**Area vacuum gripper for carton handling**

**Who and why**
- We sell from a catalogue to robot integrators and small packing shops. They palletise mixed cartons and want one vacuum gripper that bolts on and needs only compressed air.

**Load and duty**
- 13 kg on a tight carton up to 250 mm tall, at 5 m/s² in a lift or in a swing along the tool's long side. Safety factor at least 1.5.
- 4 kg with only half the gripping length covered.
- 5 kg on leaky cartons, fully covered.
- Carton tops uneven by 10 mm.
- Grip within 0.5 s of landing; release within 0.5 s of shutting off the air.

**Size and mass**
- Within 320 x 150 mm in plan, the smallest full-load carton top.
- At most 130 mm high, including the air connection.
- At most 3 kg.

**Fits**
- Robot adapter plate: four M8 screws, 33 mm apart along the tool and 94 mm across, reaching 10 to 12 mm below the plate. The tool must shift at least 150 mm along the plate for balance.
- One 8 mm air tube, 4 to 7 bar, oil-free, filtered to 5 microns. No electrical supply.
- Two spare G1/8 (ISO 228) vacuum ports, for the cell's switch and a blow-off.
- Places along the sides to clip hoses and sensors.

**Environment and care**
- Indoors, 5 to 45 °C, with carton dust.
- Noise at most 80 dB(A) at 1 m.
- Air passages can be cleaned on site with hand tools.

**Air, volume and cost**
- At most 250 Nl/min at 6 bar; our buyers run small compressors.
- 500 a year.
- Works cost under €350, for a catalogue price near €900.
- Processes and suppliers are open.

**Design reasoning**

**What the carton asks**

A lift at 5 m/s² asks 13 x (9.81 + 5) = 193 N. The swing is worse, because friction must carry the sideways force. With a coefficient of 0.5 it asks 13 x (9.81 + 5/0.5) = 258 N of grip. A safety factor of 1.5 makes that 387 N.

The swing also tips the carton. Its centre lies up to 125 mm below the lips, so 65 N gives 8.1 N m, and the end cups take more than their share. I keep that for the check.

**Many small cups**

A foam pad over a plate would be cheaper, but a 20 mm pad would have to crush by half to follow a top uneven by 10 mm. Eight 75 mm cups fill 300 x 150 and hold more, but a carton edge across the end row loses two of eight. I choose 18 bellows cups in three rows of six. An end row is then three of 18.

The pitch is 43 mm both ways and the folds are 38 mm across, which leaves 5 mm between cups. The lips span 252 x 123 mm. A 37 mm lip has 1,075 mm², or 65 N at -60 kPa in theory. A soft bellows gives much less, so I allow 26 N at -60 kPa and 28 N at -72 kPa, both to be tested. Eighteen cups give 468 N and 504 N.

The cup is 42 mm high and I expect 14 mm of stroke. A solid shoulder under the neck gives the folds something to stack on. Silicone is supple enough for this, though board will wear it, so the cup simply pulls off a barb. At 9,000 a year, compression moulding keeps the tool cheap.

**Cups that hang over the edge**

With half the length covered, nine cups suck open air. A plain 2.5 mm orifice in each would pass over 40 l/min, and no ejector on this air budget holds vacuum against nine of them. A 0.7 mm throttle would hold the vacuum, but passes under 5 l/min and starves a cup on leaky board.

So each stem gets a check valve. A 7 mm steel ball lies on a strainer in a 7.75 mm room. A rush of air throws it 3 mm up onto its seat; a covered cup draws too little to lift it. I estimate that it shuts at 20 l/min. A 0.7 mm bleed passes the seat, so a cup that seals late still empties and its ball drops. The strainer's four 2 mm holes total 12.6 mm² against 8.7 mm² round the ball, so the air speeds up round the ball, where it can lift it, and not in the holes. The strainer screws in, M10 x 0.75 with a slot for a screwdriver. Pressed in, it would shut the valve for good, and a dirty stem could only be blown through or replaced.

**Making vacuum inside the beam**

Two throats of 1.3 mm pass about 11.8 l/min per mm² and bar absolute: 2 x 1.33 x 7 x 11.8 = 220 Nl/min at 6 bar. At 4 bar that is 157. A single-stage ejector draws roughly its own supply, and nine balls need 9 x 20 = 180 l/min to shut. It fails at 4 bar. Three stages reuse the same jet and should draw about 500 Nl/min freely at 6 bar, to be tested.

Two cartridges sit side by side. One with the same air would have bores 1.4 times as large and, in proportion, reach about 187 mm into the beam instead of 132 mm. That would cost about half the silencer's length. An ejector on top loses too: its block would stand where the adapter plate has to lie and shift.

Each cartridge is four turned nozzles pressed together on joints of 12, 12.5 and 13 mm, so they join in one order only. Moulded NBR flap sleeves close the second and third stages as vacuum deepens. The first stage has no flap: when the air stops, outside air runs back through it and frees the load.

A drilled block guides the cartridges. The port cap and an exhaust head centre them. Supply at 7 bar pushes each with 0.7 x 78.5 = 55 N, which the head's seat floors take. A laser-cut stainless screen with 0.8 mm slits covers the suction chambers. The exhaust leaves through a felt-lined tube and the end cap.

**The beam**

The body is frame, manifold and mounting rail in one. A milled box would start from about 4.2 kg of solid to leave 1.1 kg, and still need a lid. An extrusion in 6063-T6 gives everything that runs lengthwise: chambers, top slots, side grooves for clips, and screw channels. The section weighs about 4.7 kg/m, so a year takes some 570 kg, enough to carry a die. This is the main choice that the cost aim settles.

Floor and roof are 3 mm. Two 2 mm webs tie the floor to the top slots and cut its span from 109 to 72 mm. A floor strip clamped at the webs sees 6 x (0.072 x 72²/12)/3² = 21 MPa at -72 kPa. Ribs over the cup rows thicken the floor to 8 mm and give the G1/8 stems their thread. Every stem seats on a shallow spot face, so its O-ring's squeeze doesn't depend on the extrusion's flatness.

Fixed tapped holes wouldn't let the tool shift on its adapter. Two steel nut bars, 65 mm long, slide in 240 mm slots instead, which gives 175 mm of travel. They are 8 mm thick, one diameter of M8 thread. A trough below leaves room for screw tips down to 13 mm under the mounting face. Load and tool together pull about 230 N, and I design each bar to take all of it alone. A swing with the plate off centre adds tipping of 65 x 0.225 + 151 x 0.09 = 28 N m, or about 430 N a screw over the 33 mm pitch, still small beside the 17 kN or so that an M8 of class 8.8 clamps with.

**Closing the ends**

The caps are milled from 6061-T6 bar and anodised. Five hundred of each a year wouldn't repay casting tools, and the bores need machining anyway. Pockets in both caps link the three chambers. An NBR gasket, 2 mm thick in a 1.5 mm groove, seals each cap; two dowels locate it and four M5 screws hold it.

The port cap takes a bought push-in elbow for the 8 mm tube and two plugged G1/8 ports into the vacuum. A straight fitting would end at 115 mm, but its tube would leave upward and bend past 130 mm beside the adapter plate. The elbow stands 23 mm above the cap and swivels on its thread, so it can always point out over the cap's end. Supply turns inside the cap straight into the jets, so the tool has no internal hoses and no cables. Balls, O-rings, cup filters and screws are bought too.

**Putting it together, and getting back in**

Block, screen, cartridges, head and silencer build up on the port cap and can be tested as a unit. The nut bars go into the body, then the unit slides in, then the end cap goes on. Fitting and plugs follow. Each ball and strainer go into a stem, the stem into the floor, and cup and filter onto the stem.

To clean a jet, undo the port cap's four screws, draw the unit out, take off the exhaust head and pull the cartridge. Hex keys do it, with the air tube off and about 270 mm free beyond that end. To clean a valve, pull off its cup and unscrew the strainer with a 5.5 mm screwdriver; the ball drops out.

**Check against the brief**

- **13 kg at 5 m/s², factor 1.5:** not met at the end cups on the estimated cup pull, which is still to be tested. 468/258 = 1.8 overall at -60 kPa. In the swing an end cup carries 7.1 N of weight plus 9.0 N of tipping, 16 N against 26 N, or 1.6. Its share of the sideways force asks another 7 N of grip, which leaves 1.1 unless the inner cups take that share over. I can't count on that, so the cup must be stiffened to pull 1.5 x 23.3 = 35 N at -60 kPa, which may cost stroke. The wall and hardness of its folds have still to be worked out, by trial.
- **4 kg, half covered:** not met at -60 kPa on the estimated cup pull. An end cup carries about 14 N in the swing and friction asks another 4.4 N, so 26/18.5 = 1.4. The stiffer cup's 35 N would give 1.9, to be tested.
- **5 kg on leaky cartons:** not met on the estimated vacuum and cup pull. I expect only about -27 kPa there. In proportion a cup then pulls 12 N, and an end cup in the swing needs 2.7 + 3.5 + 2.8 = 9.0 N, so 1.3 is too little. This too needs the stiffer cup, whose 16 N would give 1.8, to be tested.
- **10 mm unevenness:** 14 mm expected of the softer cup, perhaps less of the stiffer one, to be tested.
- **Grip and release in 0.5 s:** estimated at 0.35 s and 0.4 s at 6 bar, to be tested. At 4 bar, on 157/220 of the air, the grip would take about 0.49 s, too close for an estimate. Time and vacuum there have still to be worked out, and the throats enlarged within the 250 Nl/min if they fall short.
- **Plan size:** met, 290 x 130 mm with the elbow. The air tube runs on from there, over the end.
- **Height:** met, 123 mm over the elbow, which the tube leaves level.
- **Mass:** met. I aimed at 2.1 kg for myself; the pieces add up to about 2.4 kg, 1.1 kg of it body.
- **Adapter and shift:** met, 33 x 94 mm and 175 mm. For 150 mm of shift the plate may reach 42 mm past its screws toward the fitting.
- **Air tube, no electrics, spare ports, clip grooves:** met.
- **Dust and temperature:** filters and screen fitted; NBR, silicone and PP all serve from 0 to 80 °C, which covers 5 to 45 °C; life to be tested.
- **Noise:** to be tested.
- **Cleaning with hand tools:** met. The ejector comes apart with hex keys and the valves with a screwdriver, at the cost of a thread in each stem.
- **Air use:** met, 220 Nl/min at 6 bar.
- **Volume:** met by processes that suit 500 a year.
- **Cost:** not costed; quotes for all the pieces and the cost of assembly must be added up against the €350 before release. The extrusion, the milled caps and the compression-moulded cups serve it.

Some weak spots remain. The tool drops its load if the supply fails, because it releases without a second valve. So the manual requires a pressure switch, a non-return valve and an air tank, in that order, ahead of the cell's shut-off valve, the tank sized to keep the grip until the robot, warned by the switch, has set the load down. A torn tube would still drop it, so the manual also requires that the robot work inside a fence. The brief asks for a tool that needs only compressed air, so this stays open until our buyers, still to be asked, accept it. A swing across the tool with a 250 mm carton loads the outer rows to 23 N a cup, a factor of only 1.1 even before friction, so full load swings lengthwise. The manual requires the robot's program to cap the swing across at 2 m/s², where such a cup needs 7.1 + 6.3 + 2.9 = 16 N, friction included, or 1.6. The balls have little margin at 4 bar: with 12 cups uncovered I expect 22 l/min each against the 20 that shuts them. If a trial finds them open, their room must be bored narrower. On leaky cartons the user must land before switching the air on, or all the balls shut and stay shut.

The model below still has the softer cup, and no gripper ships until a stiffer one replaces it. Nor does one ship without the manual that requires the tank with its valve and switch, the fence and the cap on cross swings.

design.py (build123d, millimetres) builds the pieces and their assembly, and ends with product, the parts list, where each made piece names the folder of its shop programs. Its other words: bodies: what moves as one, the first standing still; joins: how the copies of a body hold; joints: a tree, each at 0 in the pose drawn; holds_by: the pair that keeps a setting, or hand, or load; stops: copies that meet at the end of a range; springs: their two ends; order: each copy with the way it comes from, and how far; show: about six seconds of the product at work; stands: false if it is held, hung or bolted down; mounted: what a wall, door or bench holds; part_of: the larger machine; limbs: a latch, tab or flap that bends as part of its piece; carries: the load of its use; yearly: how many are made in a year; spec: the ratings, loads, sizes and flows of such a product; tools: tool points with their payload; tolerances: datums, sizes and fits that matter, by piece. Part 1 of 2:

FILE: design.py
"""Area vacuum gripper, 290 x 130, with 18 valved bellows cups and a built-in twin three-stage ejector."""
import math

from build123d import *


# Threads: (major diameter, pitch, tap drill). G1/8 and G1/4 are ISO 228 pipe threads.
M3, M4, M5, M8 = (3, 0.5, 2.5), (4, 0.7, 3.3), (5, 0.8, 4.2), (8, 1.25, 6.8)
M10_FINE = (10, 0.75, 9.2)
G18, G14 = (9.728, 0.907, 8.8), (13.157, 1.337, 11.8)
CLEAR_M3, CLEAR_M4, CLEAR_M5 = 3.4, 4.5, 5.5
LEAD, THREAD_LEAD = 0.4, 0.2  # lead-in chamfers of bores and spigots, and of tapped holes

# O-rings, squeezed by a fifth
CORD, GLAND_DEPTH, GLAND_W = 1.5, 1.2, 2.15
RING_SCREW, RING_INLET, RING_SMALL, RING_LARGE, RING_TUBE = 4.5, 7.5, 9.5, 12.5, 25  # bores
RING_LEAD, RING_SLOPE = 0.6, 30  # lead-in of a bore that a ring enters, wider at its mouth than the ring

# Dowels, ISO 2338: pressed into the caps, sliding in body and ejector block
DOWEL_D, DOWEL_L, DOWEL_IN = 3, 10, 5
DOWEL_SEAT, DOWEL_PILOT, DOWEL_SLIP, DOWEL_DRILL = 2.98, 2.8, 3.1, 6.5
CAP_DOWELS = [(side * 59, 43) for side in (-1, 1)]
BLOCK_DOWELS = [(side * 21.5, 6.5) for side in (-1, 1)]  # both above the axis, so that the block fits one way only

# Body profile. Its section, like that of caps, gaskets and ejector, has x across and y up; z runs along it.
WIDTH, HEIGHT, BODY_L = 130, 50, 240
TOP_W, FLANK_H, FLANK_R = 122, 30, 52  # the flanks stand upright, then curve in to the top
TOP_R, FOOT_R, EDGE_R = 1, 0.6, 0.5
SLOT_PITCH, SLOT_OPEN, SLOT_LIP = 94, 10.5, 2
SLOT_W, SLOT_H = 17, 8.5  # chamber of the top slots
TROUGH_W, TROUGH_DEEP = 13, 2.5  # room under the nut bars for the tips of the M8 screws
GROOVE_AT, GROOVE_OPEN, GROOVE_LIP = 22, 8, 2
GROOVE_W, GROOVE_DEEP = 17, 8  # chamber of the side grooves
SKIN, WALL, WEB, RIB_W, RIB_H, ROOM_R = 3, 2.5, 2, 14, 8, 2  # floor and roof, the other outer walls, the two webs, floor ribs
ROOM_X = WIDTH / 2 - GROOVE_DEEP - WALL
SHELF_X, SHELF_Y = (SLOT_PITCH - SLOT_W) / 2 - WALL, HEIGHT - SLOT_LIP - SLOT_H - TROUGH_DEEP - WALL
CAP_SCREWS = [(side * 60.5, y) for side in (-1, 1) for y in (7, 36)]
CAP_THREAD = 13
CUP_PITCH, CUP_COLUMNS = 43, 6
CUP_ROWS = 3
STEM_SEAT_D = 13.5
SPOT_D, SPOT_DEEP = 19, 0.3  # a stem seats on a spot face, so that its O-ring's squeeze is free of the profile's flatness

# Caps
PORT_CAP_T, END_CAP_T = 20, 15
LENGTH = BODY_L + PORT_CAP_T + END_CAP_T
NOTCH_W, NOTCH_DEEP = 9.5, 5.5
PORT_SCREW_L, END_SCREW_L = 25, 20
GASKET_T, GASKET_W, GASKET_LAP = 2, 3, 2.2
CHANNEL_W, CHANNEL_DEEP = 4.8, 1.5  # the gasket's groove: it squeezes by a quarter and is filled to 83%
LUG_W, LUG_GRIP, LUGS_X, LUGS_Y = 3, 0.3, (12, 28, 45), (18, 40)  # lugs wedge the gasket against the groove's outer wall
# Pockets in the caps link the three chambers and the ports: from and to in x, from and to in y
PORT_PASSES, END_PASSES, PASS_R, PASS_FLOOR = [(26, 50.5, 7, 30.5), (5, 37, 7, 18.5)], [(17, 50.5, 7, 30.5), (17, 31.5, 19, 43)], 5.5, 2.5
PLUG_X = 33
PLUG_THREAD, PLUG_DRILL, INLET_THREAD, INLET_DRILL = 10, 22, 12, 29  # depths
AXIS_Y = HEIGHT / 2
TIE_X, TIE_BORE = 20, 8  # counterbores of the screws that carry the ejector
TIE_BORE_DEEP = 11
EXHAUST_D = 17

# Nut bars
BAR_L, BAR_PITCH, BAR_GAP = 65, 33, 5
BAR_W, BAR_T = 16, 8  # one diameter of thread

# Ejector cartridge; stations are measured from the port cap's inner face toward the exhaust
CARTRIDGE_X, CARTRIDGE_BORE, SOCKET_D, INLET_D, PLAY = 8.75, 15, 12, 10, 0.06
INLET_L, INLET_DEEP, PLUG_L, SOCKET_L = 6, 13, 6, 20
STAGES, CARTRIDGE_END = (8, 40, 76), 132  # the mouth of each stage's socket, and the diffuser's end
JOINTS, JOINT_PRESS, JOINT_RAMP = (12, 12.5, 13), 0.03, 1  # each stage's press fit has its own diameter, so the nozzles join in one order only
JOINT_BAND = [-0.002, 0.016]  # on a spigot as drawn: s7 in a socket of H7
JET_FEED_D, JET_THROAT_D, JET_THROAT_L, JET_EXIT_D, JET_CONE = 5, 1.3, 1, 2, 3  # a Laval nozzle for Mach 2.4
JET_NOSE, JET_CHAMFER = (9, 3.6, 11), 1  # root, tip and length; the barrel's lead-in
MIXERS = {2: (5.5, 3.5, 4.2, 7), 3: (8, 5, 6, 14)}  # stage nozzle: mouth, bore, exit, length of the cone
NOSE_WALL, NOSE_TAPER, NOSE_L = 0.8, 0.7, 3
DIFFUSER_MOUTH, DIFFUSER_D, DIFFUSER_EXIT, DIFFUSER_CONE, DIFFUSER_GLAND = 10, 7, 11, 21, 51
WINDOW_D, WINDOW_AT, PIN_HOLE_D, PIN_HOLE_DEEP = 6, 14.5, 1.6, 0.6
FLAP_T, FLAP_RING, FLAP_GAP, FLAP_TONGUE, FLAP_SLIT, FLAP_BRIDGE, FLAP_CORNER = 0.8, 3, 1.5, 8, 4, 4, 0.8
FLAP_PIN_D, FLAP_PIN_L, FLAP_SWING = 1.4, 0.4, 12
FLAP_D = SOCKET_D + 0.2  # moulded oversize, so that the tongues press on their windows
FLAP_BORE = FLAP_D - 2 * FLAP_T
FLAP_COLLAR = FLAP_BORE + 0.2  # the sleeve's ring is stretched over it
FLAP_STAGES = STAGES[1:]  # the first stage has no flap: it vents the chambers when the air stops
DIFFUSER_L, FLAP_L = CARTRIDGE_END - STAGES[2], FLAP_RING + FLAP_GAP + FLAP_TONGUE

# Ejector block, screen, exhaust head and silencer
BLOCK_W, BLOCK_H, BLOCK_L = 50, 20, 124
BLOCK_BORE = 15.5  # it only guides a cartridge in; the seats in port cap and exhaust head centre it
CHAMBER_W, CHAMBER_L, CHAMBER_DEEP, CHAMBER_R, CHAMBER_PITCH = 44, 27, 18.5, 4.5, 34
TIE_THREAD, TIE_DRILL, SCREEN_THREAD, SCREEN_DRILL = 9.5, 12, 7, 9
SCREEN_W, SCREEN_L, SCREEN_T, SCREEN_R, SCREEN_AT = 49, 102, 0.5, 3, BLOCK_L / 2
CHAMBERS = [SCREEN_AT + k * CHAMBER_PITCH for k in (-1, 0, 1)]
SCREEN_SCREWS = [(x, side * CHAMBER_PITCH / 2) for x in (-20, 20) for side in (-1, 1)]
SLIT_W, SLIT_L, SLIT_PITCH, SLITS = 0.8, 13, 2, 17
HEAD_PLATE, HEAD_R, HEAD_D, HEAD_T = 12, 3, 32, 32
CARTRIDGE_FLOAT, TUBE_FLOAT, TUBE_PLAY, TIE_SCREW_L, HEAD_SCREW_L = 0.5, 0.6, 0.15, 16, 20
HEAD_SEAT = CARTRIDGE_END - BLOCK_L + CARTRIDGE_FLOAT
HEAD_PORT_DEEP, HEAD_THROAT_FROM = 19, 10
HEAD_THROAT = 16  # narrower than the felt's bore, whose edge lies in its lee
TUBE_D, TUBE_WALL, TUBE_SOCKET_D, TUBE_SOCKET_L, TUBE_END_L, TUBE_GLAND = 28, 2.5, 27.5, 10, 11, 2
TUBE_CATCH = 1.5  # the end cap's lead-in, which gathers the tube's free end
TUBE_AT = BLOCK_L + HEAD_T - TUBE_SOCKET_L
TUBE_L = BODY_L + TUBE_SOCKET_L - TUBE_AT - TUBE_FLOAT
FELT_D, FELT_T, FELT_L = TUBE_D - 2 * TUBE_WALL + 0.1, 3, TUBE_L  # a sleeve of polyester felt with a welded seam

# Cup, with its lip at z = 0
LIP_D, FOLD_D, FOLD_RIM, FOLDS = 37, 38, 2.2, (11, 22)
LIP_T, CUP_R, WAISTS = 0.6, 0.8, (5.5, 16.5)
WAIST_D, CUP_WALL, NECK_D, NECK_FROM, CUP_H, CUP_BORE = 27, 1.5, 20, 31, 42, 12
SHOULDER_D, SHOULDER_AT = 21, 24  # underside of the solid shoulder, on which the folds stack at the end of the stroke
CUP_STROKE, CUP_TILT = 14, 12
FOLD_ARM, FOLD_RISE = 17, CUP_STROKE / 4  # where the folds' walls bend: from the axis, and above and below the upper waist
FOLD_SWING = 2 * math.degrees(math.atan(FOLD_RISE / FOLD_ARM))  # both folds closed so far lift the lip straight up by the stroke
FILTER_D, FILTER_T, FILTER_RIM, FILTER_BAR, FILTER_PITCH, FILTER_BARS = 26, 1.2, 2, 0.8, 4, 4  # keeps carton dust off the check ball
FILTER_GROOVE_D = FILTER_D - 0.4  # the waist is stretched round the disc

# Cup stem with its check valve, with its sealing face at z = 0
HEX_AF, HEX_H, RELIEF_D, RELIEF_W = 16, 8, 8.4, 1.5
STEM_THREAD_L = 8  # G1/8 stud end, ISO 1179
SHANK_D, SHANK_L, BARB_D, BARB_TIP_D, BARB_LAND, BARB_L = 12.5, 6, 15, 12, 1, 4
HEX_CORNERS, HEX_CHAMFER = HEX_AF / math.cos(math.radians(30)), 0.8
STEM_END = -(HEX_H + SHANK_L + BARB_L)
STRAINER_L, STRAINER_PILOT_L = 5, 1.5  # the strainer screws in up to a shoulder; its thread stops short of that by the pilot
BALL_D, BALL_ROOM_D, BALL_LIFT, ORIFICE_D, OUTLET_D, OUTLET_DEEP = 7, 7.75, 3, 2.5, 5.5, 9  # the room is bored: the gap round the ball sets the flow that shuts it
BLEED_D, BLEED_R, BLEED_LEAN, BLEED_L = 0.7, 2.1, 21, 3.7  # from the outlet's floor past the seat: a cup whose ball has shut is still emptied
STRAINER_ROOM_D, STRAINER_FLOOR, STRAINER_HOLE_D, STRAINER_GRID = 7.5, 2.2, 2, (4.2, 3.1)
DRIVER_W, DRIVER_L, DRIVER_DEEP = 1.2, 7, 1  # slot for a 5.5 mm screwdriver, between the strainer's four holes
POINT_SLOPE = math.radians(31)  # of a 118 degree drill point
POINT = math.tan(POINT_SLOPE) / 2  # its height, per diameter
STRAINER_AT = STEM_END + STRAINER_L
BALL_AT = STRAINER_AT + BALL_D / 2
SEAT_TIP = BALL_AT + BALL_LIFT + BALL_D / 2 / math.cos(POINT_SLOPE)  # apex of the cone that the ball shuts on
BLEED_AT = STEM_THREAD_L - OUTLET_DEEP - POINT * (OUTLET_D - 2 * BLEED_R)

# Bought fittings
PLUG_HEAD_D, PLUG_HEAD_H, PLUG_SHANK_L, PLUG_KEY = 14.5, 5, 8, 5
PLUG_LAND_D, PLUG_LAND_H, PLUG_KEY_MOUTH = 13.6, 1, 6.5
RING_PLUG, PLUG_CORD, PLUG_GLAND_D, PLUG_GLAND_DEPTH = 10, 1, 12.6, 0.8
FITTING_AF, FITTING_HEX_H, FITTING_CONE, FITTING_D = 14, 6, 2.5, 12.5
FITTING_RISE, FITTING_REACH, FITTING_ARM_D, FITTING_ARM_BORE = 16, 22, 14, 5  # the elbow's arm: height of its axis, and reach from the thread's axis
FITTING_SHANK_L, FITTING_BORE, HOSE_DEEP = 10, 6, 16
COLLAR_D, COLLAR_T, COLLAR_SLEEVE_D, COLLAR_SLEEVE_L, COLLAR_TRAVEL, HOSE_D = 14.5, 2, 10, 7, 1.2, 8

# Places in the product
STEM_Z = CUP_H + HEX_H
FLOOR = STEM_Z - SPOT_DEEP
TOP = FLOOR + HEIGHT
PORT_X, END_X = LENGTH / 2 - PORT_CAP_T, END_CAP_T - LENGTH / 2
PORTS_X = PORT_X + PORT_CAP_T / 2
MOUTH_X, MOUTH_Z = PORTS_X + FITTING_REACH, TOP + FITTING_RISE  # where the air tube enters the elbow
EJECTOR_X, EJECTOR_Z = PORT_X, FLOOR + AXIS_Y
CUPS = [(CUP_PITCH * (i - (CUP_COLUMNS - 1) / 2), CUP_PITCH * (j - (CUP_ROWS - 1) / 2)) for j in range(CUP_ROWS) for i in range(CUP_COLUMNS)]
STEM_HOLES = [(y, x - END_X) for x, y in CUPS]  # across and along the body
BAR_X, BAR_Z = END_X + BAR_GAP + BAR_L / 2, TOP - SLOT_LIP - SLOT_H

SIDES = (-1, 1)
UP = (Align.CENTER, Align.CENTER, Align.MIN)
DOWN = (Align.CENTER, Align.CENTER, Align.MAX)


def rounded(points, plane=Plane.XY):
    """A face through corners (x, y) or (x, y, radius)."""
    with BuildSketch() as face:
        Polygon(*[p[:2] for p in points], align=None)
        for x, y, r in (p for p in points if len(p) == 3):
            fillet(face.vertices().sort_by_distance((x, y, 0))[0], r)
    return plane * face.sketch


def both_sides(half):
    """The corners of a symmetric outline, from those of its right half."""
    return half + [(-p[0], *p[1:]) for p in reversed(half)]


def turned(points):
    """The half section of a round piece, from corners (diameter, z) or (diameter, z, radius)."""
    return rounded([(p[0] / 2, *p[1:]) for p in points], Plane.XZ)


def drilled(d, depth, thread=None, thread_depth=0, lead=THREAD_LEAD):
    """The room of a blind hole below z = 0, with the drill's point, its thread and its lead-in."""
    mouth = thread[0] if thread else d
    corners = [(mouth + 2 * lead, 0), (mouth, -lead)] if lead else [(mouth, 0)]
    corners += [(mouth, -thread_depth), (d, -thread_depth)] if thread else []
    with BuildPart() as room:
        revolve(turned([(0, 0), *corners, (d, -depth), (0, -depth - POINT * d)]), Axis.Z)
    return room.part


def bored(d, depth, lead, slope=45):
    """The room of a flat-bottomed seat below z = 0, with its lead-in."""
    with BuildPart() as room:
        revolve(turned([(0, 0), (d + 2 * lead, 0), (d, -lead / math.tan(math.radians(slope))), (d, -depth), (0, -depth)]), Axis.Z)
    return room.part


def dowel_seat():
    """The room of a hole that is reamed as deep as its dowel is pressed in."""
    return drilled(DOWEL_PILOT, DOWEL_DRILL, (DOWEL_SEAT,), DOWEL_IN)


def gland(bore, z):
    """The half section of an O-ring groove that starts at z, on a spigot for that bore."""
    root = bore - 2 * GLAND_DEPTH
    return turned([(root, z), (bore, z), (bore, z + GLAND_W), (root, z + GLAND_W)])


def skin_outline():
    """The outline that body and caps share."""
    with BuildSketch() as outline:
        with BuildLine():
            Polyline((0, 0), (WIDTH / 2, 0), (WIDTH / 2, FLANK_H))
            RadiusArc((WIDTH / 2, FLANK_H), (TOP_W / 2, HEIGHT), -FLANK_R)
            Line((TOP_W / 2, HEIGHT), (0, HEIGHT))
            mirror(about=Plane.YZ)
        make_face()
        corners = outline.vertices().filter_by(lambda v: abs(v.X) > 1).group_by(Axis.Y)
        fillet(corners[-1], TOP_R)
        fillet(outline.vertices().filter_by(lambda v: abs(v.X) > 1).group_by(Axis.Y)[0], FOOT_R)
    return outline.sketch


def seal_outline(grow):
    """The line of the walls round all three vacuum chambers, moved outward by grow."""
    outer, inner = max(ROOM_R + grow, 1), ROOM_R + 1 - grow
    return rounded(both_sides([(ROOM_X + grow, SKIN - grow, outer), (ROOM_X + grow, SHELF_Y + grow, outer),
                               (SHELF_X + grow, SHELF_Y + grow, inner), (SHELF_X + grow, HEIGHT - SKIN + grow, outer)]))


def body_section():
    rib, web = CUP_PITCH + RIB_W / 2, SHELF_X + WEB
    lip, floor = HEIGHT - SLOT_LIP, HEIGHT - SLOT_LIP - SLOT_H
    with BuildSketch() as section:
        add(skin_outline())
        # three vacuum chambers, each over the rib of a row of cups; the webs between them prop the floor against the top slots
        add(rounded(both_sides([(RIB_W / 2, RIB_H, 1), (RIB_W / 2, SKIN, ROOM_R), (SHELF_X, SKIN, ROOM_R), (SHELF_X, HEIGHT - SKIN, ROOM_R)])), mode=Mode.SUBTRACT)
        wing = rounded([(web, RIB_H, EDGE_R), (rib, RIB_H, 1), (rib, SKIN, ROOM_R), (ROOM_X, SKIN, ROOM_R), (ROOM_X, SHELF_Y, ROOM_R), (web, SHELF_Y, ROOM_R)])
        add(wing, mode=Mode.SUBTRACT)
        mirror(wing, Plane.YZ, mode=Mode.SUBTRACT)
        # top slots for the nut bars
        with Locations((-SLOT_PITCH / 2, 0), (SLOT_PITCH / 2, 0)):
            add(rounded(both_sides([(TROUGH_W / 2, floor - TROUGH_DEEP, 1), (TROUGH_W / 2, floor, EDGE_R), (SLOT_W / 2, floor, EDGE_R), (SLOT_W / 2, lip, EDGE_R),
                                    (SLOT_OPEN / 2, lip, EDGE_R), (SLOT_OPEN / 2, HEIGHT, EDGE_R), (SLOT_W / 2, HEIGHT), (SLOT_W / 2, HEIGHT + 1)])), mode=Mode.SUBTRACT)
        # side grooves for sensors and hose clips
        with Locations(Location((WIDTH / 2, GROOVE_AT), -90), Location((-WIDTH / 2, GROOVE_AT), 90)):
            add(rounded(both_sides([(GROOVE_W / 2, -GROOVE_DEEP, 1), (GROOVE_W / 2, -GROOVE_LIP, EDGE_R), (GROOVE_OPEN / 2, -GROOVE_LIP, EDGE_R),
                                    (GROOVE_OPEN / 2, 0, EDGE_R), (GROOVE_W / 2, 0), (GROOVE_W / 2, 1)])), mode=Mode.SUBTRACT)
        # screw channels
        with Locations(*CAP_SCREWS):
            Circle(M5[2] / 2, mode=Mode.SUBTRACT)
    return section.sketch


def make_body():
    with BuildPart() as body:
        extrude(body_section(), BODY_L)
        with Locations(*[Location((x, y, z), (turn, 0, 0)) for z, turn in ((0, 180), (BODY_L, 0)) for x, y in CAP_SCREWS]):
            add(bored(M5[0], CAP_THREAD, THREAD_LEAD), mode=Mode.SUBTRACT)
        with Locations(*[Location((x, y, z), (turn, 0, 0)) for z, turn in ((0, 180), (BODY_L, 0)) for x, y in CAP_DOWELS]):
            add(drilled(DOWEL_SLIP, DOWEL_DRILL, lead=LEAD), mode=Mode.SUBTRACT)
        # G1/8 ports of the cup stems, each with a spot face and a seat for its O-ring
        with Locations(*[Location((x, 0, z), (-90, 0, 0)) for x, z in STEM_HOLES]):
            Cylinder(G18[0] / 2, RIB_H + EDGE_R, align=UP, mode=Mode.SUBTRACT)
            Cylinder(SPOT_D / 2, SPOT_DEEP, align=UP, mode=Mode.SUBTRACT)
            Cylinder(STEM_SEAT_D / 2, SPOT_DEEP + GLAND_DEPTH, align=UP, mode=Mode.SUBTRACT)
    return body.part


def pass_outlines(passes):
    return [rounded([(side * x, y, PASS_R) for x, y in ((x0, y0), (x1, y0), (x1, y1), (x0, y1))]).face() for side in SIDES for x0, x1, y0, y1 in passes]


def cap_blank(thickness, passes):
    """What both caps have; the face that meets the body lies at z = 0."""
    with BuildPart() as cap:
        extrude(skin_outline(), thickness)
        with BuildSketch():
            add(seal_outline(GASKET_LAP))
            add(seal_outline(GASKET_LAP - CHANNEL_W), mode=Mode.SUBTRACT)
        extrude(amount=CHANNEL_DEEP, dir=(0, 0, 1), mode=Mode.SUBTRACT)
        for pocket in pass_outlines(passes):
            extrude(pocket, thickness - PASS_FLOOR, dir=(0, 0, 1), mode=Mode.SUBTRACT)
        # screw notches, open to the flanks
        with BuildSketch(Plane.XY.offset(thickness)):
            with Locations(*[(x + math.copysign(NOTCH_W / 2, x), y) for x, y in CAP_SCREWS]):
                SlotCenterToCenter(NOTCH_W, NOTCH_W)
        extrude(amount=-NOTCH_DEEP, mode=Mode.SUBTRACT)
        with Locations(*CAP_SCREWS):
            Cylinder(CLEAR_M5 / 2, thickness, align=UP, mode=Mode.SUBTRACT)
        with Locations(*[Location((x, y, 0), (180, 0, 0)) for x, y in CAP_DOWELS]):
            add(dowel_seat(), mode=Mode.SUBTRACT)
    return cap.part


def make_port_cap():
    with BuildPart() as cap:
        add(cap_blank(PORT_CAP_T, PORT_PASSES))
        # G1/4 air inlet, and two G1/8 ports into the vacuum chambers
        with Locations(Location((0, HEIGHT, PORT_CAP_T / 2), (-90, 0, 0))):
            add(drilled(G14[2], INLET_DRILL, G14, INLET_THREAD), mode=Mode.SUBTRACT)
            with Locations((-PLUG_X, 0), (PLUG_X, 0)):
                add(drilled(G18[2], PLUG_DRILL, G18, PLUG_THREAD), mode=Mode.SUBTRACT)
        # seats of the jet nozzles, which break into the inlet
        with Locations(*[Location((side * CARTRIDGE_X, AXIS_Y, 0), (180, 0, 0)) for side in SIDES]):
            add(bored(INLET_D, INLET_DEEP, RING_LEAD, RING_SLOPE), mode=Mode.SUBTRACT)
        # the dowels that locate the ejector, and the screws that carry it, each sealed by an O-ring
        with Locations(*[Location((x, AXIS_Y + y, 0), (180, 0, 0)) for x, y in BLOCK_DOWELS]):
            add(dowel_seat(), mode=Mode.SUBTRACT)
        with Locations((-TIE_X, AXIS_Y, PORT_CAP_T), (TIE_X, AXIS_Y, PORT_CAP_T)):
            CounterBoreHole(CLEAR_M4 / 2, TIE_BORE / 2, TIE_BORE_DEEP)
        with Locations((-TIE_X, AXIS_Y), (TIE_X, AXIS_Y)):
            Cylinder(TIE_BORE / 2, GLAND_DEPTH, align=UP, mode=Mode.SUBTRACT)
    return cap.part


def make_end_cap():
    with BuildPart() as cap:
        add(cap_blank(END_CAP_T, END_PASSES))
        # socket of the silencer, and the exhaust
        with Locations(Location((0, AXIS_Y, 0), (180, 0, 0))):
            add(bored(TUBE_SOCKET_D, TUBE_SOCKET_L, TUBE_CATCH, RING_SLOPE), mode=Mode.SUBTRACT)
        with Locations((0, AXIS_Y, END_CAP_T)):
            CounterSinkHole(EXHAUST_D / 2, EXHAUST_D / 2 + 2 * LEAD, END_CAP_T, 90)
    return cap.part


def gasket_outline():
    with BuildSketch() as window:
        add(seal_outline(GASKET_LAP - GASKET_W))
        # lugs, which reach across the groove
        with Locations(*[(side * x, HEIGHT / 2) for side in SIDES for x in LUGS_X]):
            Rectangle(LUG_W, HEIGHT, mode=Mode.SUBTRACT)
        with Locations(*[(0, y) for y in LUGS_Y]):
            Rectangle(WIDTH, LUG_W, mode=Mode.SUBTRACT)
        add(seal_outline(GASKET_LAP - CHANNEL_W - LUG_GRIP))
    with BuildSketch() as frame:
        add(seal_outline(GASKET_LAP))
        add(window.sketch, mode=Mode.SUBTRACT)
    return frame.sketch


def make_cap_gasket():
    with BuildPart() as gasket:
        extrude(gasket_outline(), GASKET_T, dir=(0, 0, 1))
    return gasket.part


def make_nut_bar():
    """Takes two of the four M8 screws by which the robot's adapter clamps the lips of the slots; they may reach 8 to 12.5 into the slot."""
    with BuildPart() as bar:
        Box(BAR_L, BAR_W, BAR_T, align=UP)
        with Locations((-BAR_PITCH / 2, 0, BAR_T), (BAR_PITCH / 2, 0, BAR_T)):
            CounterSinkHole(M8[0] / 2, M8[0] / 2 + THREAD_LEAD, BAR_T, 90)
    return bar.part


def make_ejector_block():
    with BuildPart() as block:
        Box(BLOCK_W, BLOCK_H, BLOCK_L, align=UP)
        with Locations((-CARTRIDGE_X, 0, BLOCK_L), (CARTRIDGE_X, 0, BLOCK_L)):
            CounterSinkHole(BLOCK_BORE / 2, BLOCK_BORE / 2 + LEAD, BLOCK_L, 90)
        with Locations(*[Location((x, y, 0), (180, 0, 0)) for x, y in BLOCK_DOWELS]):
            add(drilled(DOWEL_SLIP, DOWEL_DRILL, lead=LEAD), mode=Mode.SUBTRACT)
        # one suction chamber for each stage
        top = Plane((0, BLOCK_H / 2, 0), x_dir=(-1, 0, 0), z_dir=(0, 1, 0))
        with BuildSketch(top):
            with Locations(*[(0, z) for z in CHAMBERS]):
                RectangleRounded(CHAMBER_W, CHAMBER_L, CHAMBER_R)
        extrude(amount=-CHAMBER_DEEP, mode=Mode.SUBTRACT)
        with Locations(top), Locations(*[(x, SCREEN_AT + z) for x, z in SCREEN_SCREWS]):
            add(drilled(M3[2], SCREEN_DRILL, M3, SCREEN_THREAD), mode=Mode.SUBTRACT)
        with Locations(Rot(180, 0, 0), Pos(0, 0, BLOCK_L)), Locations((-TIE_X, 0), (TIE_X, 0)):
            add(drilled(M4[2], TIE_DRILL, M4, TIE_THREAD), mode=Mode.SUBTRACT)
    return block.part


def make_screen():
    with BuildPart() as screen:
        with BuildSketch():
            RectangleRounded(SCREEN_W, SCREEN_L, SCREEN_R)
            with Locations(*SCREEN_SCREWS):
                Circle(CLEAR_M3 / 2, mode=Mode.SUBTRACT)
            with Locations(*[(0, z - SCREEN_AT) for z in CHAMBERS]), GridLocations(SLIT_PITCH, 0, SLITS, 1):
                SlotOverall(SLIT_L, SLIT_W, rotation=90, mode=Mode.SUBTRACT)
        extrude(amount=SCREEN_T)
    return screen.part


def make_exhaust_head():
    with BuildPart() as head:
        with BuildSketch():
            RectangleRounded(BLOCK_W, BLOCK_H, HEAD_R)
        extrude(amount=HEAD_PLATE)
        with Locations((0, 0, HEAD_PLATE)):
            Cylinder(HEAD_D / 2, HEAD_T - HEAD_PLATE, align=UP)
        # seats of the diffusers, which centre the head, and whose floors take the thrust of the supply air
        with Locations(Rot(180, 0, 0)), Locations((-CARTRIDGE_X, 0), (CARTRIDGE_X, 0)):
            add(bored(CARTRIDGE_BORE, HEAD_SEAT, RING_LEAD, RING_SLOPE), mode=Mode.SUBTRACT)
            Hole(DIFFUSER_EXIT / 2, HEAD_PORT_DEEP)
        with Locations((0, 0, HEAD_T)):
            add(bored(TUBE_SOCKET_D, TUBE_SOCKET_L, RING_LEAD, RING_SLOPE), mode=Mode.SUBTRACT)
            Hole(HEAD_THROAT / 2, HEAD_T - HEAD_THROAT_FROM)
            with Locations((-TIE_X, 0), (TIE_X, 0)):
                Hole(CLEAR_M4 / 2)
    return head.part


def funnel(mouth, bore):
    """Depth of a 60 degree funnel."""
    return (mouth - bore) / 2 / math.tan(math.radians(30))


BARREL_D, INLET_SPIGOT_D, TUBE_SPIGOT_D = CARTRIDGE_BORE - PLAY, INLET_D - PLAY, TUBE_SOCKET_D - TUBE_PLAY
INLET_GLAND = -(INLET_L + GLAND_W) / 2
JET_TIP = STAGES[0] + PLUG_L + JET_NOSE[2]
JET_FEED_END = JET_TIP - JET_CONE - JET_THROAT_L - funnel(JET_FEED_D, JET_THROAT_D)
JET_INLET_END = [(INLET_SPIGOT_D - 2 * LEAD, -INLET_L), (INLET_SPIGOT_D, LEAD - INLET_L), (INLET_SPIGOT_D, 0), (BARREL_D - 2 * JET_CHAMFER, 0), (BARREL_D, JET_CHAMFER)]


def spigot(joint, shoulder):
    """Corners of a nozzle's outside, from its shoulder over the spigot that is pressed into the next socket."""
    d, end = joint + JOINT_PRESS, shoulder + PLUG_L
    return [(BARREL_D, shoulder), (d, shoulder), (d, end - 2 * LEAD), (d - 2 * LEAD, end)]


def jet_nose():
    root, tip, _ = JET_NOSE
    return [*spigot(JOINTS[0], STAGES[0]), (root, STAGES[0] + PLUG_L), (tip, JET_TIP)]


def make_jet_nozzle():
    passage = [(JET_EXIT_D, JET_TIP), (JET_THROAT_D, JET_TIP - JET_CONE), (JET_THROAT_D, JET_TIP - JET_CONE - JET_THROAT_L), (JET_FEED_D, JET_FEED_END),
               (JET_FEED_D, 2 * LEAD - INLET_L), (JET_FEED_D + 4 * LEAD, -INLET_L)]
    with BuildPart() as jet:
        revolve(turned([*JET_INLET_END, *jet_nose(), *passage]), Axis.Z)
        revolve(gland(INLET_D, INLET_GLAND), Axis.Z, mode=Mode.SUBTRACT)
    return jet.part


def socket(joint):
    """Corners of a socket, from its mouth over the press fit and down a ramp to the seat of the flap's tongues."""
    ramp = [(joint, PLUG_L), (SOCKET_D, PLUG_L + JOINT_RAMP)] if joint > SOCKET_D else []
    return [(joint + LEAD, 0), (joint, LEAD), *ramp, (SOCKET_D, SOCKET_L)]


def stage_nozzle(outside, joint, mouth, bore, exit_d, cone):
    """A nozzle with a socket at z = 0 for the one before it, two suction windows, a funnel, a mixing bore and a widening cone."""
    length = outside[-1][1]
    passage = [(exit_d, length), (bore, length - cone), (bore, SOCKET_L + funnel(mouth, bore)), (mouth, SOCKET_L), *socket(joint)[::-1]]
    with BuildPart() as nozzle:
        revolve(turned([(BARREL_D - LEAD, 0), (BARREL_D, LEAD / 2), *outside, *passage]), Axis.Z)
        with Locations(Location((0, 0, WINDOW_AT), (0, 90, 0))):
            Cylinder(WINDOW_D / 2, CARTRIDGE_BORE, mode=Mode.SUBTRACT)
    return nozzle.part


def mixer_nose(stage):
    """Corners from the shoulder over the spigot and the collar that carries the next stage's flap sleeve, to the tip."""
    shoulder, tip = STAGES[stage - 1] - STAGES[stage - 2], MIXERS[stage][2] + 2 * NOSE_WALL
    collar, end = shoulder + PLUG_L, shoulder + PLUG_L + FLAP_RING
    return [*spigot(JOINTS[stage - 1], shoulder), (FLAP_COLLAR, collar), (FLAP_COLLAR, end - LEAD), (FLAP_COLLAR - 2 * LEAD, end), (tip + 2 * NOSE_TAPER, end),
            (tip, end + NOSE_L)]


def pin_station(stage):
    return STAGES[stage - 1] - STAGES[stage - 2] + PLUG_L + FLAP_RING / 2


def mixing_nozzle(stage):
    with BuildPart() as nozzle:
        add(stage_nozzle(mixer_nose(stage), JOINTS[stage - 2], *MIXERS[stage]))
        # holes for the sleeve's pins, in line with the windows
        with Locations(*[Location((side * FLAP_COLLAR / 2, 0, pin_station(stage)), (0, side * 90, 0)) for side in SIDES]):
            add(drilled(PIN_HOLE_D, PIN_HOLE_DEEP, lead=0), mode=Mode.SUBTRACT)
    return nozzle.part


def make_second_nozzle():
    return mixing_nozzle(2)


def make_third_nozzle():
    return mixing_nozzle(3)


DIFFUSER_END = [(BARREL_D, DIFFUSER_L - LEAD), (BARREL_D - 2 * LEAD, DIFFUSER_L)]
DIFFUSER_PASSAGE = (DIFFUSER_MOUTH, DIFFUSER_D, DIFFUSER_EXIT, DIFFUSER_CONE)


def make_diffuser():
    with BuildPart() as diffuser:
        add(stage_nozzle(DIFFUSER_END, JOINTS[2], *DIFFUSER_PASSAGE))
        revolve(gland(CARTRIDGE_BORE, DIFFUSER_GLAND), Axis.Z, mode=Mode.SUBTRACT)
    return diffuser.part


def make_flap_sleeve():
    """Its ring is stretched over a nozzle's collar, up to the spigot, and is clamped there by the next nozzle's socket."""
    with BuildPart() as flap:
        Cylinder(FLAP_D / 2, FLAP_L, align=UP)
        Cylinder(FLAP_BORE / 2, FLAP_L, align=UP, mode=Mode.SUBTRACT)
        with Locations(*[Location((side * (FLAP_BORE / 2 - FLAP_PIN_L), 0, FLAP_RING / 2), (0, side * 90, 0)) for side in SIDES]):
            Cylinder(FLAP_PIN_D / 2, FLAP_PIN_L + FLAP_T / 2, align=UP)
        # a T-shaped cut leaves two tongues, each on a narrow bridge
        bridge, tongue = math.sqrt(FLAP_D**2 - FLAP_BRIDGE**2) / 2 - FLAP_T, FLAP_RING + FLAP_GAP
        cut = both_sides([(bridge, FLAP_RING), (bridge, tongue), (FLAP_SLIT / 2, tongue, FLAP_CORNER), (FLAP_SLIT / 2, FLAP_L, FLAP_CORNER),
                          (bridge, FLAP_L), (bridge, FLAP_L + 1)])
        extrude(rounded(cut, Plane.XZ), SOCKET_D, both=True, mode=Mode.SUBTRACT)
    return flap.part


def make_silencer_tube():
    bore = TUBE_D - 2 * TUBE_WALL
    end = [(bore + 2 * LEAD, 0), (TUBE_SPIGOT_D - 2 * LEAD, 0), (TUBE_SPIGOT_D, LEAD), (TUBE_SPIGOT_D, TUBE_END_L), (TUBE_D, TUBE_END_L + LEAD)]
    with BuildPart() as tube:
        revolve(turned([(bore, LEAD), *end, *[(d, TUBE_L - z) for d, z in reversed(end)], (bore, TUBE_L - LEAD)]), Axis.Z)
        for z in (TUBE_GLAND, TUBE_L - TUBE_GLAND - GLAND_W):
            revolve(gland(TUBE_SOCKET_D, z), Axis.Z, mode=Mode.SUBTRACT)
    return tube.part


def make_silencer_felt():
    with BuildPart() as felt:
        Cylinder(FELT_D / 2, FELT_L, align=UP)
        Cylinder(FELT_D / 2 - FELT_T, FELT_L, align=UP, mode=Mode.SUBTRACT)
    return felt.part


def cup_outside():
    """Corners of the cup's outside, from the lip to the top of the neck."""
    corners = [(LIP_D, 0), (LIP_D, LIP_T)]
    for waist, fold in zip(WAISTS, FOLDS):
        corners += [(WAIST_D, waist, 2 * CUP_R), (FOLD_D, fold - FOLD_RIM / 2, CUP_R), (FOLD_D, fold + FOLD_RIM / 2, CUP_R)]
    return corners + [(NECK_D, NECK_FROM, 2 * CUP_R), (NECK_D, CUP_H)]


def cup_inside():
    """Corners of the cup's inside, from the lip to the top of the neck, whose step hangs on the stem's barb."""
    waist, low, high = WAIST_D - 2 * CUP_WALL, WAISTS[0] - FILTER_T / 2, WAISTS[0] + FILTER_T / 2
    groove = [(waist, low - LIP_T), (waist, low), (FILTER_GROOVE_D, low), (FILTER_GROOVE_D, high), (waist, high), (waist, high + LIP_T)]
    folds = [(FOLD_D - CUP_WALL, FOLDS[0], CUP_R), (waist, WAISTS[1], 2 * CUP_R), (FOLD_D - CUP_WALL, FOLDS[1], CUP_R)]
    shoulder = [(SHOULDER_D, SHOULDER_AT, 2 * CUP_R), (BARB_D, NECK_FROM, 2 * CUP_R)]
    return [(LIP_D - CUP_WALL, 0), *groove, *folds, *shoulder, (BARB_D, CUP_H - SHANK_L), (CUP_BORE, CUP_H - SHANK_L), (CUP_BORE, CUP_H - 1), (CUP_BORE + 2, CUP_H)]


def make_cup():
    with BuildPart() as cup:
        revolve(turned(cup_outside() + cup_inside()[::-1]), Axis.Z)
    return cup.part


def make_cup_filter():
    """Rim and grid of a bought filter disc; the fine mesh on the grid is left out."""
    window = FILTER_D - 2 * FILTER_RIM
    with BuildPart() as disc:
        with BuildSketch():
            Circle(FILTER_D / 2)
            Circle(window / 2, mode=Mode.SUBTRACT)
            with GridLocations(FILTER_PITCH, 0, FILTER_BARS, 1):
                Rectangle(FILTER_BAR, window)
        extrude(amount=FILTER_T / 2, both=True)
    return disc.part


def make_cup_stem():
    barb = -HEX_H - SHANK_L
    with BuildPart() as stem:
        with BuildSketch(Plane.XY.offset(STEM_END)):
            RegularPolygon(HEX_AF / 2, 6, major_radius=False)
        extrude(amount=STEM_THREAD_L - STEM_END)
        # barb, hexagon with chamfered corners, relief and G1/8 thread
        revolve(turned([(0, STEM_END), (BARB_TIP_D, STEM_END), (BARB_D, barb - BARB_LAND), (BARB_D, barb), (SHANK_D, barb), (SHANK_D, -HEX_H),
                        (HEX_AF - LEAD, -HEX_H), (HEX_CORNERS + LEAD, HEX_CHAMFER - HEX_H), (HEX_CORNERS + LEAD, -HEX_CHAMFER), (HEX_AF - LEAD, 0),
                        (RELIEF_D, 0), (RELIEF_D, RELIEF_W), (G18[0], RELIEF_W), (G18[0], STEM_THREAD_L - 2 * LEAD), (G18[0] - 4 * LEAD, STEM_THREAD_L),
                        (0, STEM_THREAD_L)]), Axis.Z, mode=Mode.INTERSECT)
        # the strainer's seat, the ball's room and its seat
        revolve(turned([(0, STEM_END), (M10_FINE[0] + 2 * THREAD_LEAD, STEM_END), (M10_FINE[0], STEM_END + THREAD_LEAD),
                        (M10_FINE[0], STRAINER_AT - STRAINER_PILOT_L), (M10_FINE[2], STRAINER_AT - STRAINER_PILOT_L), (M10_FINE[2], STRAINER_AT),
                        (BALL_ROOM_D, STRAINER_AT), (BALL_ROOM_D, SEAT_TIP - POINT * BALL_ROOM_D), (0, SEAT_TIP)]), Axis.Z, mode=Mode.SUBTRACT)
        # outlet, orifice and bleed hole
        with Locations((0, 0, STEM_THREAD_L)):
            add(drilled(OUTLET_D, OUTLET_DEEP), mode=Mode.SUBTRACT)
            Hole(ORIFICE_D / 2, STEM_THREAD_L - BALL_AT)
        with Locations(Location((BLEED_R, 0, BLEED_AT), (0, -BLEED_LEAN, 0))), Locations((0, 0, BLEED_D)):
            Cylinder(BLEED_D / 2, BLEED_L + BLEED_D, align=DOWN, mode=Mode.SUBTRACT)
    return stem.part


def make_strainer():
    d, pilot = M10_FINE[0], M10_FINE[2] - LEAD
    with BuildPart() as strainer:
        revolve(turned([(0, 0), (pilot, 0), (pilot, -STRAINER_PILOT_L), (d, -STRAINER_PILOT_L - LEAD), (d, -STRAINER_L), (STRAINER_ROOM_D, -STRAINER_L),
                        (STRAINER_ROOM_D, -STRAINER_FLOOR), (0, -STRAINER_FLOOR)]), Axis.Z)
        with GridLocations(*STRAINER_GRID, 2, 2):
            Hole(STRAINER_HOLE_D / 2)
        with BuildSketch(Plane.XY.offset(-STRAINER_FLOOR)):
            SlotOverall(DRIVER_L, DRIVER_W, rotation=90)
        extrude(amount=DRIVER_DEEP, mode=Mode.SUBTRACT)
    return strainer.part


def make_port_plug():
    """G1/8 sealing plug; its head has a groove for the O-ring."""
    with BuildPart() as plug:
        revolve(turned([(0, -PLUG_SHANK_L), (G18[2], -PLUG_SHANK_L), (G18[0], 0.5 - PLUG_SHANK_L), (G18[0], PLUG_GLAND_DEPTH), (PLUG_GLAND_D, PLUG_GLAND_DEPTH),
                        (PLUG_GLAND_D, 0), (PLUG_LAND_D, 0), (PLUG_LAND_D, PLUG_LAND_H), (PLUG_HEAD_D, PLUG_LAND_H), (PLUG_HEAD_D, PLUG_HEAD_H, LEAD),
                        (PLUG_KEY_MOUTH, PLUG_HEAD_H), (0, PLUG_HEAD_H - POINT * PLUG_KEY_MOUTH)]), Axis.Z)
        with BuildSketch(Plane.XY.offset(PLUG_HEAD_H)):
            RegularPolygon(PLUG_KEY / 2, 6, major_radius=False)
        extrude(amount=-PLUG_KEY, mode=Mode.SUBTRACT)
    return plug.part


def make_fitting_body():
    """Push-in elbow for 8 mm tube, R1/4, with its arm along x."""
    corners, heel = FITTING_AF / math.cos(math.radians(30)), -FITTING_REACH - FITTING_ARM_D / 2
    with BuildPart() as arm:
        revolve(turned([(0, 0), (FITTING_ARM_D, 0, LEAD), (FITTING_ARM_D, heel, 2), (0, heel)]), Axis.Z)
    with BuildPart() as fitting:
        with BuildSketch(Plane.XY.offset(-FITTING_SHANK_L)):
            RegularPolygon(FITTING_AF / 2, 6, major_radius=False)
        extrude(amount=FITTING_SHANK_L + FITTING_RISE)
        revolve(turned([(0, -FITTING_SHANK_L), (G14[2], -FITTING_SHANK_L), (G14[0], 1 - FITTING_SHANK_L), (G14[0], 0), (FITTING_AF - LEAD, 0), (corners + LEAD, 1),
                        (corners + LEAD, FITTING_HEX_H - 1), (FITTING_D, FITTING_HEX_H + FITTING_CONE), (FITTING_D, FITTING_RISE),
                        (0, FITTING_RISE)]), Axis.Z, mode=Mode.INTERSECT)
        # the arm, with the seats of collar and tube, and the passage down through the thread
        with Locations(Location((FITTING_REACH, 0, FITTING_RISE), (0, 90, 0))):
            add(arm.part)
            for d, depth in ((COLLAR_SLEEVE_D + 0.1, COLLAR_SLEEVE_L), (HOSE_D, HOSE_DEEP), (FITTING_ARM_BORE, FITTING_REACH)):
                Cylinder(d / 2, depth, align=DOWN, mode=Mode.SUBTRACT)
        with Locations((0, 0, -FITTING_SHANK_L)):
            Cylinder(FITTING_BORE / 2, FITTING_SHANK_L + FITTING_RISE + FITTING_BORE / 2, align=UP, mode=Mode.SUBTRACT)
    return fitting.part


def make_fitting_collar():
    with BuildPart() as collar:
        revolve(turned([(HOSE_D + 0.2, -COLLAR_SLEEVE_L), (COLLAR_SLEEVE_D, -COLLAR_SLEEVE_L), (COLLAR_SLEEVE_D, 0), (COLLAR_D, 0, LEAD), (COLLAR_D, COLLAR_T, 2 * LEAD),
                        (HOSE_D + 1.4, COLLAR_T), (HOSE_D + 0.2, COLLAR_T - 0.6)]), Axis.Z)
    return collar.part


def make_cap_screw(thread, length):
    """ISO 4762 socket head cap screw."""
    d = thread[0]
    head, key = {4: (7, 3), 5: (8.5, 4)}[d]
    with BuildPart() as screw:
        revolve(turned([(0, -length), (0.76 * d, -length), (d, 0.12 * d - length), (d, 0), (head, 0), (head, 0.9 * d), (head - 0.16 * d, d), (0, d)]), Axis.Z)
        with BuildSketch(Plane.XY.offset(d)):
            RegularPolygon(key / 2, 6, major_radius=False)
        extrude(amount=-0.55 * d, mode=Mode.SUBTRACT)
    return screw.part


def make_screen_screw():
    """ISO 7380 M3 x 6 button head screw."""
    with BuildPart() as screw:
        revolve(turned([(0, -6), (2.3, -6), (3, -5.64), (3, 0), (5.7, 0), (5.7, 0.25), (5.2, 0.66), (2.6, 1.65), (0, 1.65)]), Axis.Z)
        with BuildSketch(Plane.XY.offset(1.65)):
            RegularPolygon(1, 6, major_radius=False)
        extrude(amount=-1.1, mode=Mode.SUBTRACT)
    return screw.part


def make_dowel():
    with BuildPart() as dowel:
        Cylinder(DOWEL_D / 2, DOWEL_L, align=UP)
        chamfer(dowel.edges().filter_by(GeomType.CIRCLE), DOWEL_D / 10)
    return dowel.part


def make_o_ring(bore, cord=CORD):
    with BuildPart() as ring:
        Torus((bore + cord) / 2, cord / 2)
    return ring.part


def make_check_ball():
    with BuildPart() as ball:
        Sphere(BALL_D / 2)
    return ball.part


FORWARD, BACKWARD = (90, 90, 0), (90, -90, 0)  # a section stood upright, its z toward the port cap or away from it


def in_ejector(station, across=0):
    return Location((EJECTOR_X - station, across, EJECTOR_Z), BACKWARD)


def in_cartridges(*stations):
    """Places on both cartridges, with the windows up and down."""
    return [Location((EJECTOR_X - s, side * CARTRIDGE_X, EJECTOR_Z), (0, -90, 0)) for side in SIDES for s in stations]

if __name__ == "__main__":
    cup, disc, stem, strainer, ball = make_cup(), make_cup_filter(), make_cup_stem(), make_strainer(), make_check_ball()
    gasket, bar, dowel, plug, flap = make_cap_gasket(), make_nut_bar(), make_dowel(), make_port_plug(), make_flap_sleeve()
    jet, second, third, diffuser = make_jet_nozzle(), make_second_nozzle(), make_third_nozzle(), make_diffuser()
    small_ring, large_ring, inlet_ring, screw_ring, tube_ring = map(make_o_ring, (RING_SMALL, RING_LARGE, RING_INLET, RING_SCREW, RING_TUBE))
    plug_ring = make_o_ring(RING_PLUG, PLUG_CORD)
    port_screw, end_screw = make_cap_screw(M5, PORT_SCREW_L), make_cap_screw(M5, END_SCREW_L)
    tie_screw, head_screw, screen_screw = make_cap_screw(M4, TIE_SCREW_L), make_cap_screw(M4, HEAD_SCREW_L), make_screen_screw()
    on_screen = Location((EJECTOR_X - SCREEN_AT, 0, EJECTOR_Z + BLOCK_H / 2), (0, 0, 90))
    gasket_in = (CHANNEL_DEEP + GASKET_T) / 2
    assembly = Compound(children=[
        Location((END_X, 0, FLOOR), FORWARD) * make_body(),  # Body
        Location((PORT_X, 0, FLOOR), FORWARD) * make_port_cap(),  # Port cap
        Location((END_X, 0, FLOOR), BACKWARD) * make_end_cap(),  # End cap
        Location((PORT_X + gasket_in, 0, FLOOR), BACKWARD) * gasket,  # Cap gasket-1
        Location((END_X - gasket_in, 0, FLOOR), FORWARD) * gasket,  # Cap gasket-2
        *[Location((x, y, FLOOR + z), way) * dowel for x, way in ((PORT_X + DOWEL_IN, BACKWARD), (END_X - DOWEL_IN, FORWARD)) for y, z in CAP_DOWELS],  # Cap dowel
        *[Location((LENGTH / 2 - NOTCH_DEEP, y, FLOOR + z), FORWARD) * port_screw for y, z in CAP_SCREWS],  # Port cap screw
        *[Location((NOTCH_DEEP - LENGTH / 2, y, FLOOR + z), BACKWARD) * end_screw for y, z in CAP_SCREWS],  # End cap screw
        *[Location((BAR_X, side * SLOT_PITCH / 2, BAR_Z)) * bar for side in SIDES],  # Nut bar
        Location((PORTS_X, 0, TOP)) * make_fitting_body(),  # Fitting body
        Location((MOUTH_X + COLLAR_TRAVEL, 0, MOUTH_Z), (0, 90, 0)) * make_fitting_collar(),  # Fitting collar
        *[Location((PORTS_X, side * PLUG_X, TOP)) * plug for side in SIDES],  # Port plug
        *[Location((PORTS_X, side * PLUG_X, TOP + PLUG_GLAND_DEPTH / 2)) * plug_ring for side in SIDES],  # Plug O-ring
        in_ejector(0) * make_ejector_block(),  # Ejector block
        *[in_ejector(-DOWEL_IN) * Location((x, y, 0)) * dowel for x, y in BLOCK_DOWELS],  # Block dowel
        *[Location((LENGTH / 2 - TIE_BORE_DEEP, side * TIE_X, EJECTOR_Z), FORWARD) * tie_screw for side in SIDES],  # Ejector screw
        *[in_ejector(-GLAND_DEPTH / 2, side * TIE_X) * screw_ring for side in SIDES],  # Screw O-ring
        on_screen * make_screen(),  # Screen
        *[on_screen * Location((x, y, SCREEN_T)) * screen_screw for x, y in SCREEN_SCREWS],  # Screen screw
        *[place * jet for place in in_cartridges(0)],  # Jet nozzle
        *[place * second for place in in_cartridges(STAGES[0])],  # Second nozzle
        *[place * third for place in in_cartridges(STAGES[1])],  # Third nozzle
        *[place * diffuser for place in in_cartridges(STAGES[2])],  # Diffuser
        *[place * flap for place in in_cartridges(*[s + PLUG_L for s in FLAP_STAGES])],  # Flap sleeve
        *[place * inlet_ring for place in in_cartridges(-INLET_L / 2)],  # Inlet O-ring
        *[place * large_ring for place in in_cartridges(STAGES[2] + DIFFUSER_GLAND + GLAND_W / 2)],  # Barrel O-ring
        in_ejector(BLOCK_L) * make_exhaust_head(),  # Exhaust head
        *[in_ejector(BLOCK_L + HEAD_PLATE, side * TIE_X) * head_screw for side in SIDES],  # Head screw
        in_ejector(TUBE_AT) * make_silencer_tube(),  # Silencer tube
        in_ejector(TUBE_AT) * make_silencer_felt(),  # Silencer felt
        *[in_ejector(TUBE_AT + s) * tube_ring for s in (TUBE_GLAND + GLAND_W / 2, TUBE_L - TUBE_GLAND - GLAND_W / 2)],  # Tube O-ring
        *[Location((x, y, STEM_Z)) * stem for x, y in CUPS],  # Cup stem
        *[Location((x, y, STEM_Z + GLAND_DEPTH / 2)) * small_ring for x, y in CUPS],  # Stem O-ring
        *[Location((x, y, STEM_Z + STRAINER_AT)) * strainer for x, y in CUPS],  # Strainer
        *[Location((x, y, STEM_Z + BALL_AT)) * ball for x, y in CUPS],  # Check ball
        *[Location((x, y, 0)) * cup for x, y in CUPS],  # Cup
        *[Location((x, y, WAISTS[0])) * disc for x, y in CUPS],  # Cup filter
    ])


def copies(name, numbers):
    return [f"{name}-{n}" for n in numbers]


def put(names, way=None, travel=None):
    names = [names] if isinstance(names, str) else names
    return {"put": names, "from": way, "travel": travel} if way else {"put": names}


def thread(size, start, end, male=False):
    return {"male": male, "d": size[0], "pitch": size[1], "from": start, "to": end}


def made(name, material, finish, **more):
    return {name: {"folder": name.lower().replace(" ", "_"), "material": material, "finish": finish, **more}}


def o_ring(name, bore, cord=CORD):
    return {name: {"bought": f"ORING {bore}x{cord}", "material": "rubber NBR"}}


ALLOY, BLUE = "aluminium 6061-T6", "#0a2fb4 anodised aluminium"
FITTING = "swivelling push-in elbow, brass, 8 mm tube, R1/4 with thread sealant, 10 bar"
FROM_PORT, FROM_END, ABOVE, BELOW = [1, 0, 0], [-1, 0, 0], [0, 0, 1], [0, 0, -1]
EACH_CUP, PAIR, FOUR = range(1, len(CUPS) + 1), (1, 2), range(1, 5)
BAR_RANGE = [-BAR_GAP, BODY_L - BAR_L - BAR_GAP]
NOZZLES = ("Jet nozzle", "Second nozzle", "Third nozzle", "Diffuser")


def cartridge_steps(n):
    """The nozzles are pressed together up to their shoulders, with the windows in line on the pins of a jig, and stay one unit."""
    steps = [put(f"Jet nozzle-{n}"), put(f"Second nozzle-{n}", FROM_END, 25)]
    for k, nozzle in enumerate(NOZZLES[2:]):
        steps += [put(f"Flap sleeve-{2 * n - 1 + k}", FROM_END, 15), put(f"{nozzle}-{n}", FROM_END, 25)]
    return steps + [put(f"Inlet O-ring-{n}", FROM_PORT, 10), put(f"Barrel O-ring-{n}", FROM_END, 10)]


def press_fits(k):
    """The bands of a nozzle's socket and spigot; the first nozzle has no socket, and the last no spigot."""
    fits = [{"at": [JOINTS[k - 1] / 2, 0, PLUG_L / 2], "size": "H7"}] if k else []
    if k < len(JOINTS):
        shoulder = STAGES[k] - (STAGES[k - 1] if k else 0)
        fits.append({"at": [(JOINTS[k] + JOINT_PRESS) / 2, 0, shoulder + PLUG_L / 2], "size": JOINT_BAND})
    return {"features": fits}


def tongue(n, k, way):
    """The upper or lower tongue of a flap sleeve, which the suction bends inward about its bridge."""
    r, root = FLAP_D / 2, FLAP_RING + FLAP_GAP / 2
    return {"name": f"flap {n}{'bc'[k]} {'upper' if way > 0 else 'lower'}", "of": f"Flap sleeve-{2 * n - 1 + k}",
            "box": [[min(0, way * (r + 1)), -r - 1, root], [max(0, way * (r + 1)), r + 1, FLAP_L + 1]], "axis": [0, -way, 0], "range": [0, FLAP_SWING],
            "at": [EJECTOR_X - FLAP_STAGES[k] - PLUG_L - root, SIDES[n - 1] * CARTRIDGE_X, EJECTOR_Z + way * (r - FLAP_T / 2)]}


TONGUES = [tongue(n, k, way) for n in PAIR for k in range(len(FLAP_STAGES)) for way in SIDES]


def flaps(angle):
    return {limb["name"]: angle for limb in TONGUES}


COVERED = [n for n in EACH_CUP if n % CUP_COLUMNS]
UNCOVERED = [n for n in EACH_CUP if n not in COVERED]
EXHAUST = [1 - LENGTH / 2, 0, EJECTOR_Z]


def fold_hinges(n, x, y):
    """The two folds of a bellows, which bend about opposite sides: closing alike they give its stroke, and their difference is its tilt."""
    return [{"name": f"cup {n} {fold} fold", "type": "hinge", "on": on, "moves": moves, "at": [x - way * FOLD_ARM, y, WAISTS[1] + way * FOLD_RISE],
             "axis": [0, -way, 0], "range": [0, FOLD_SWING], "flexes": f"Cup-{n}", "holds_by": "load"}
            for fold, way, on, moves in (("upper", 1, "frame", f"bellows {n}"), ("lower", -1, f"bellows {n}", f"lip {n}"))]


def bellows(share, tilt=0):
    """The covered cups at that share of their stroke, with their lips tilted."""
    return {f"cup {n} {fold} fold": share * FOLD_SWING + way * tilt / 2 for n in COVERED for fold, way in (("upper", 1), ("lower", -1))}


# Air: 6 bar through two throats of 1.3 is 220 Nl/min. Fitting, port cap, nozzles, exhaust head, silencer, end cap.
# Suction: cup filter, strainer, check ball, chambers, screen, windows and flaps, then out with the jet.
# Ejector: at 6 bar about 500 Nl/min freely, 290 at -10 kPa, 105 at -30, 54 at -60 and 35 at -72; 0.35 s to -60 kPa.
# Valves: a ball of 1.4 g lifts at 18 l/min and shuts at 20. An uncovered cup draws more and shuts; a covered one draws less and stays open.
# The load must cover 6 cups at least, a leaky carton 9. A shut valve bleeds 3.7 Nl/min, so a cup that seals late grips 0.3 s later and its ball drops.
# Release: when the air stops, the outside air flows back through the exhaust and the open first stages, and the load is free in 0.4 s.
# The tool has no electrics: its valve and its vacuum switch belong to the robot cell. The G1/8 ports are for the switch and a faster blow-off.
PAYLOAD, ACCELERATION = 13, 5

product = {
    "name": "Area vacuum gripper",
    "yearly": 500,
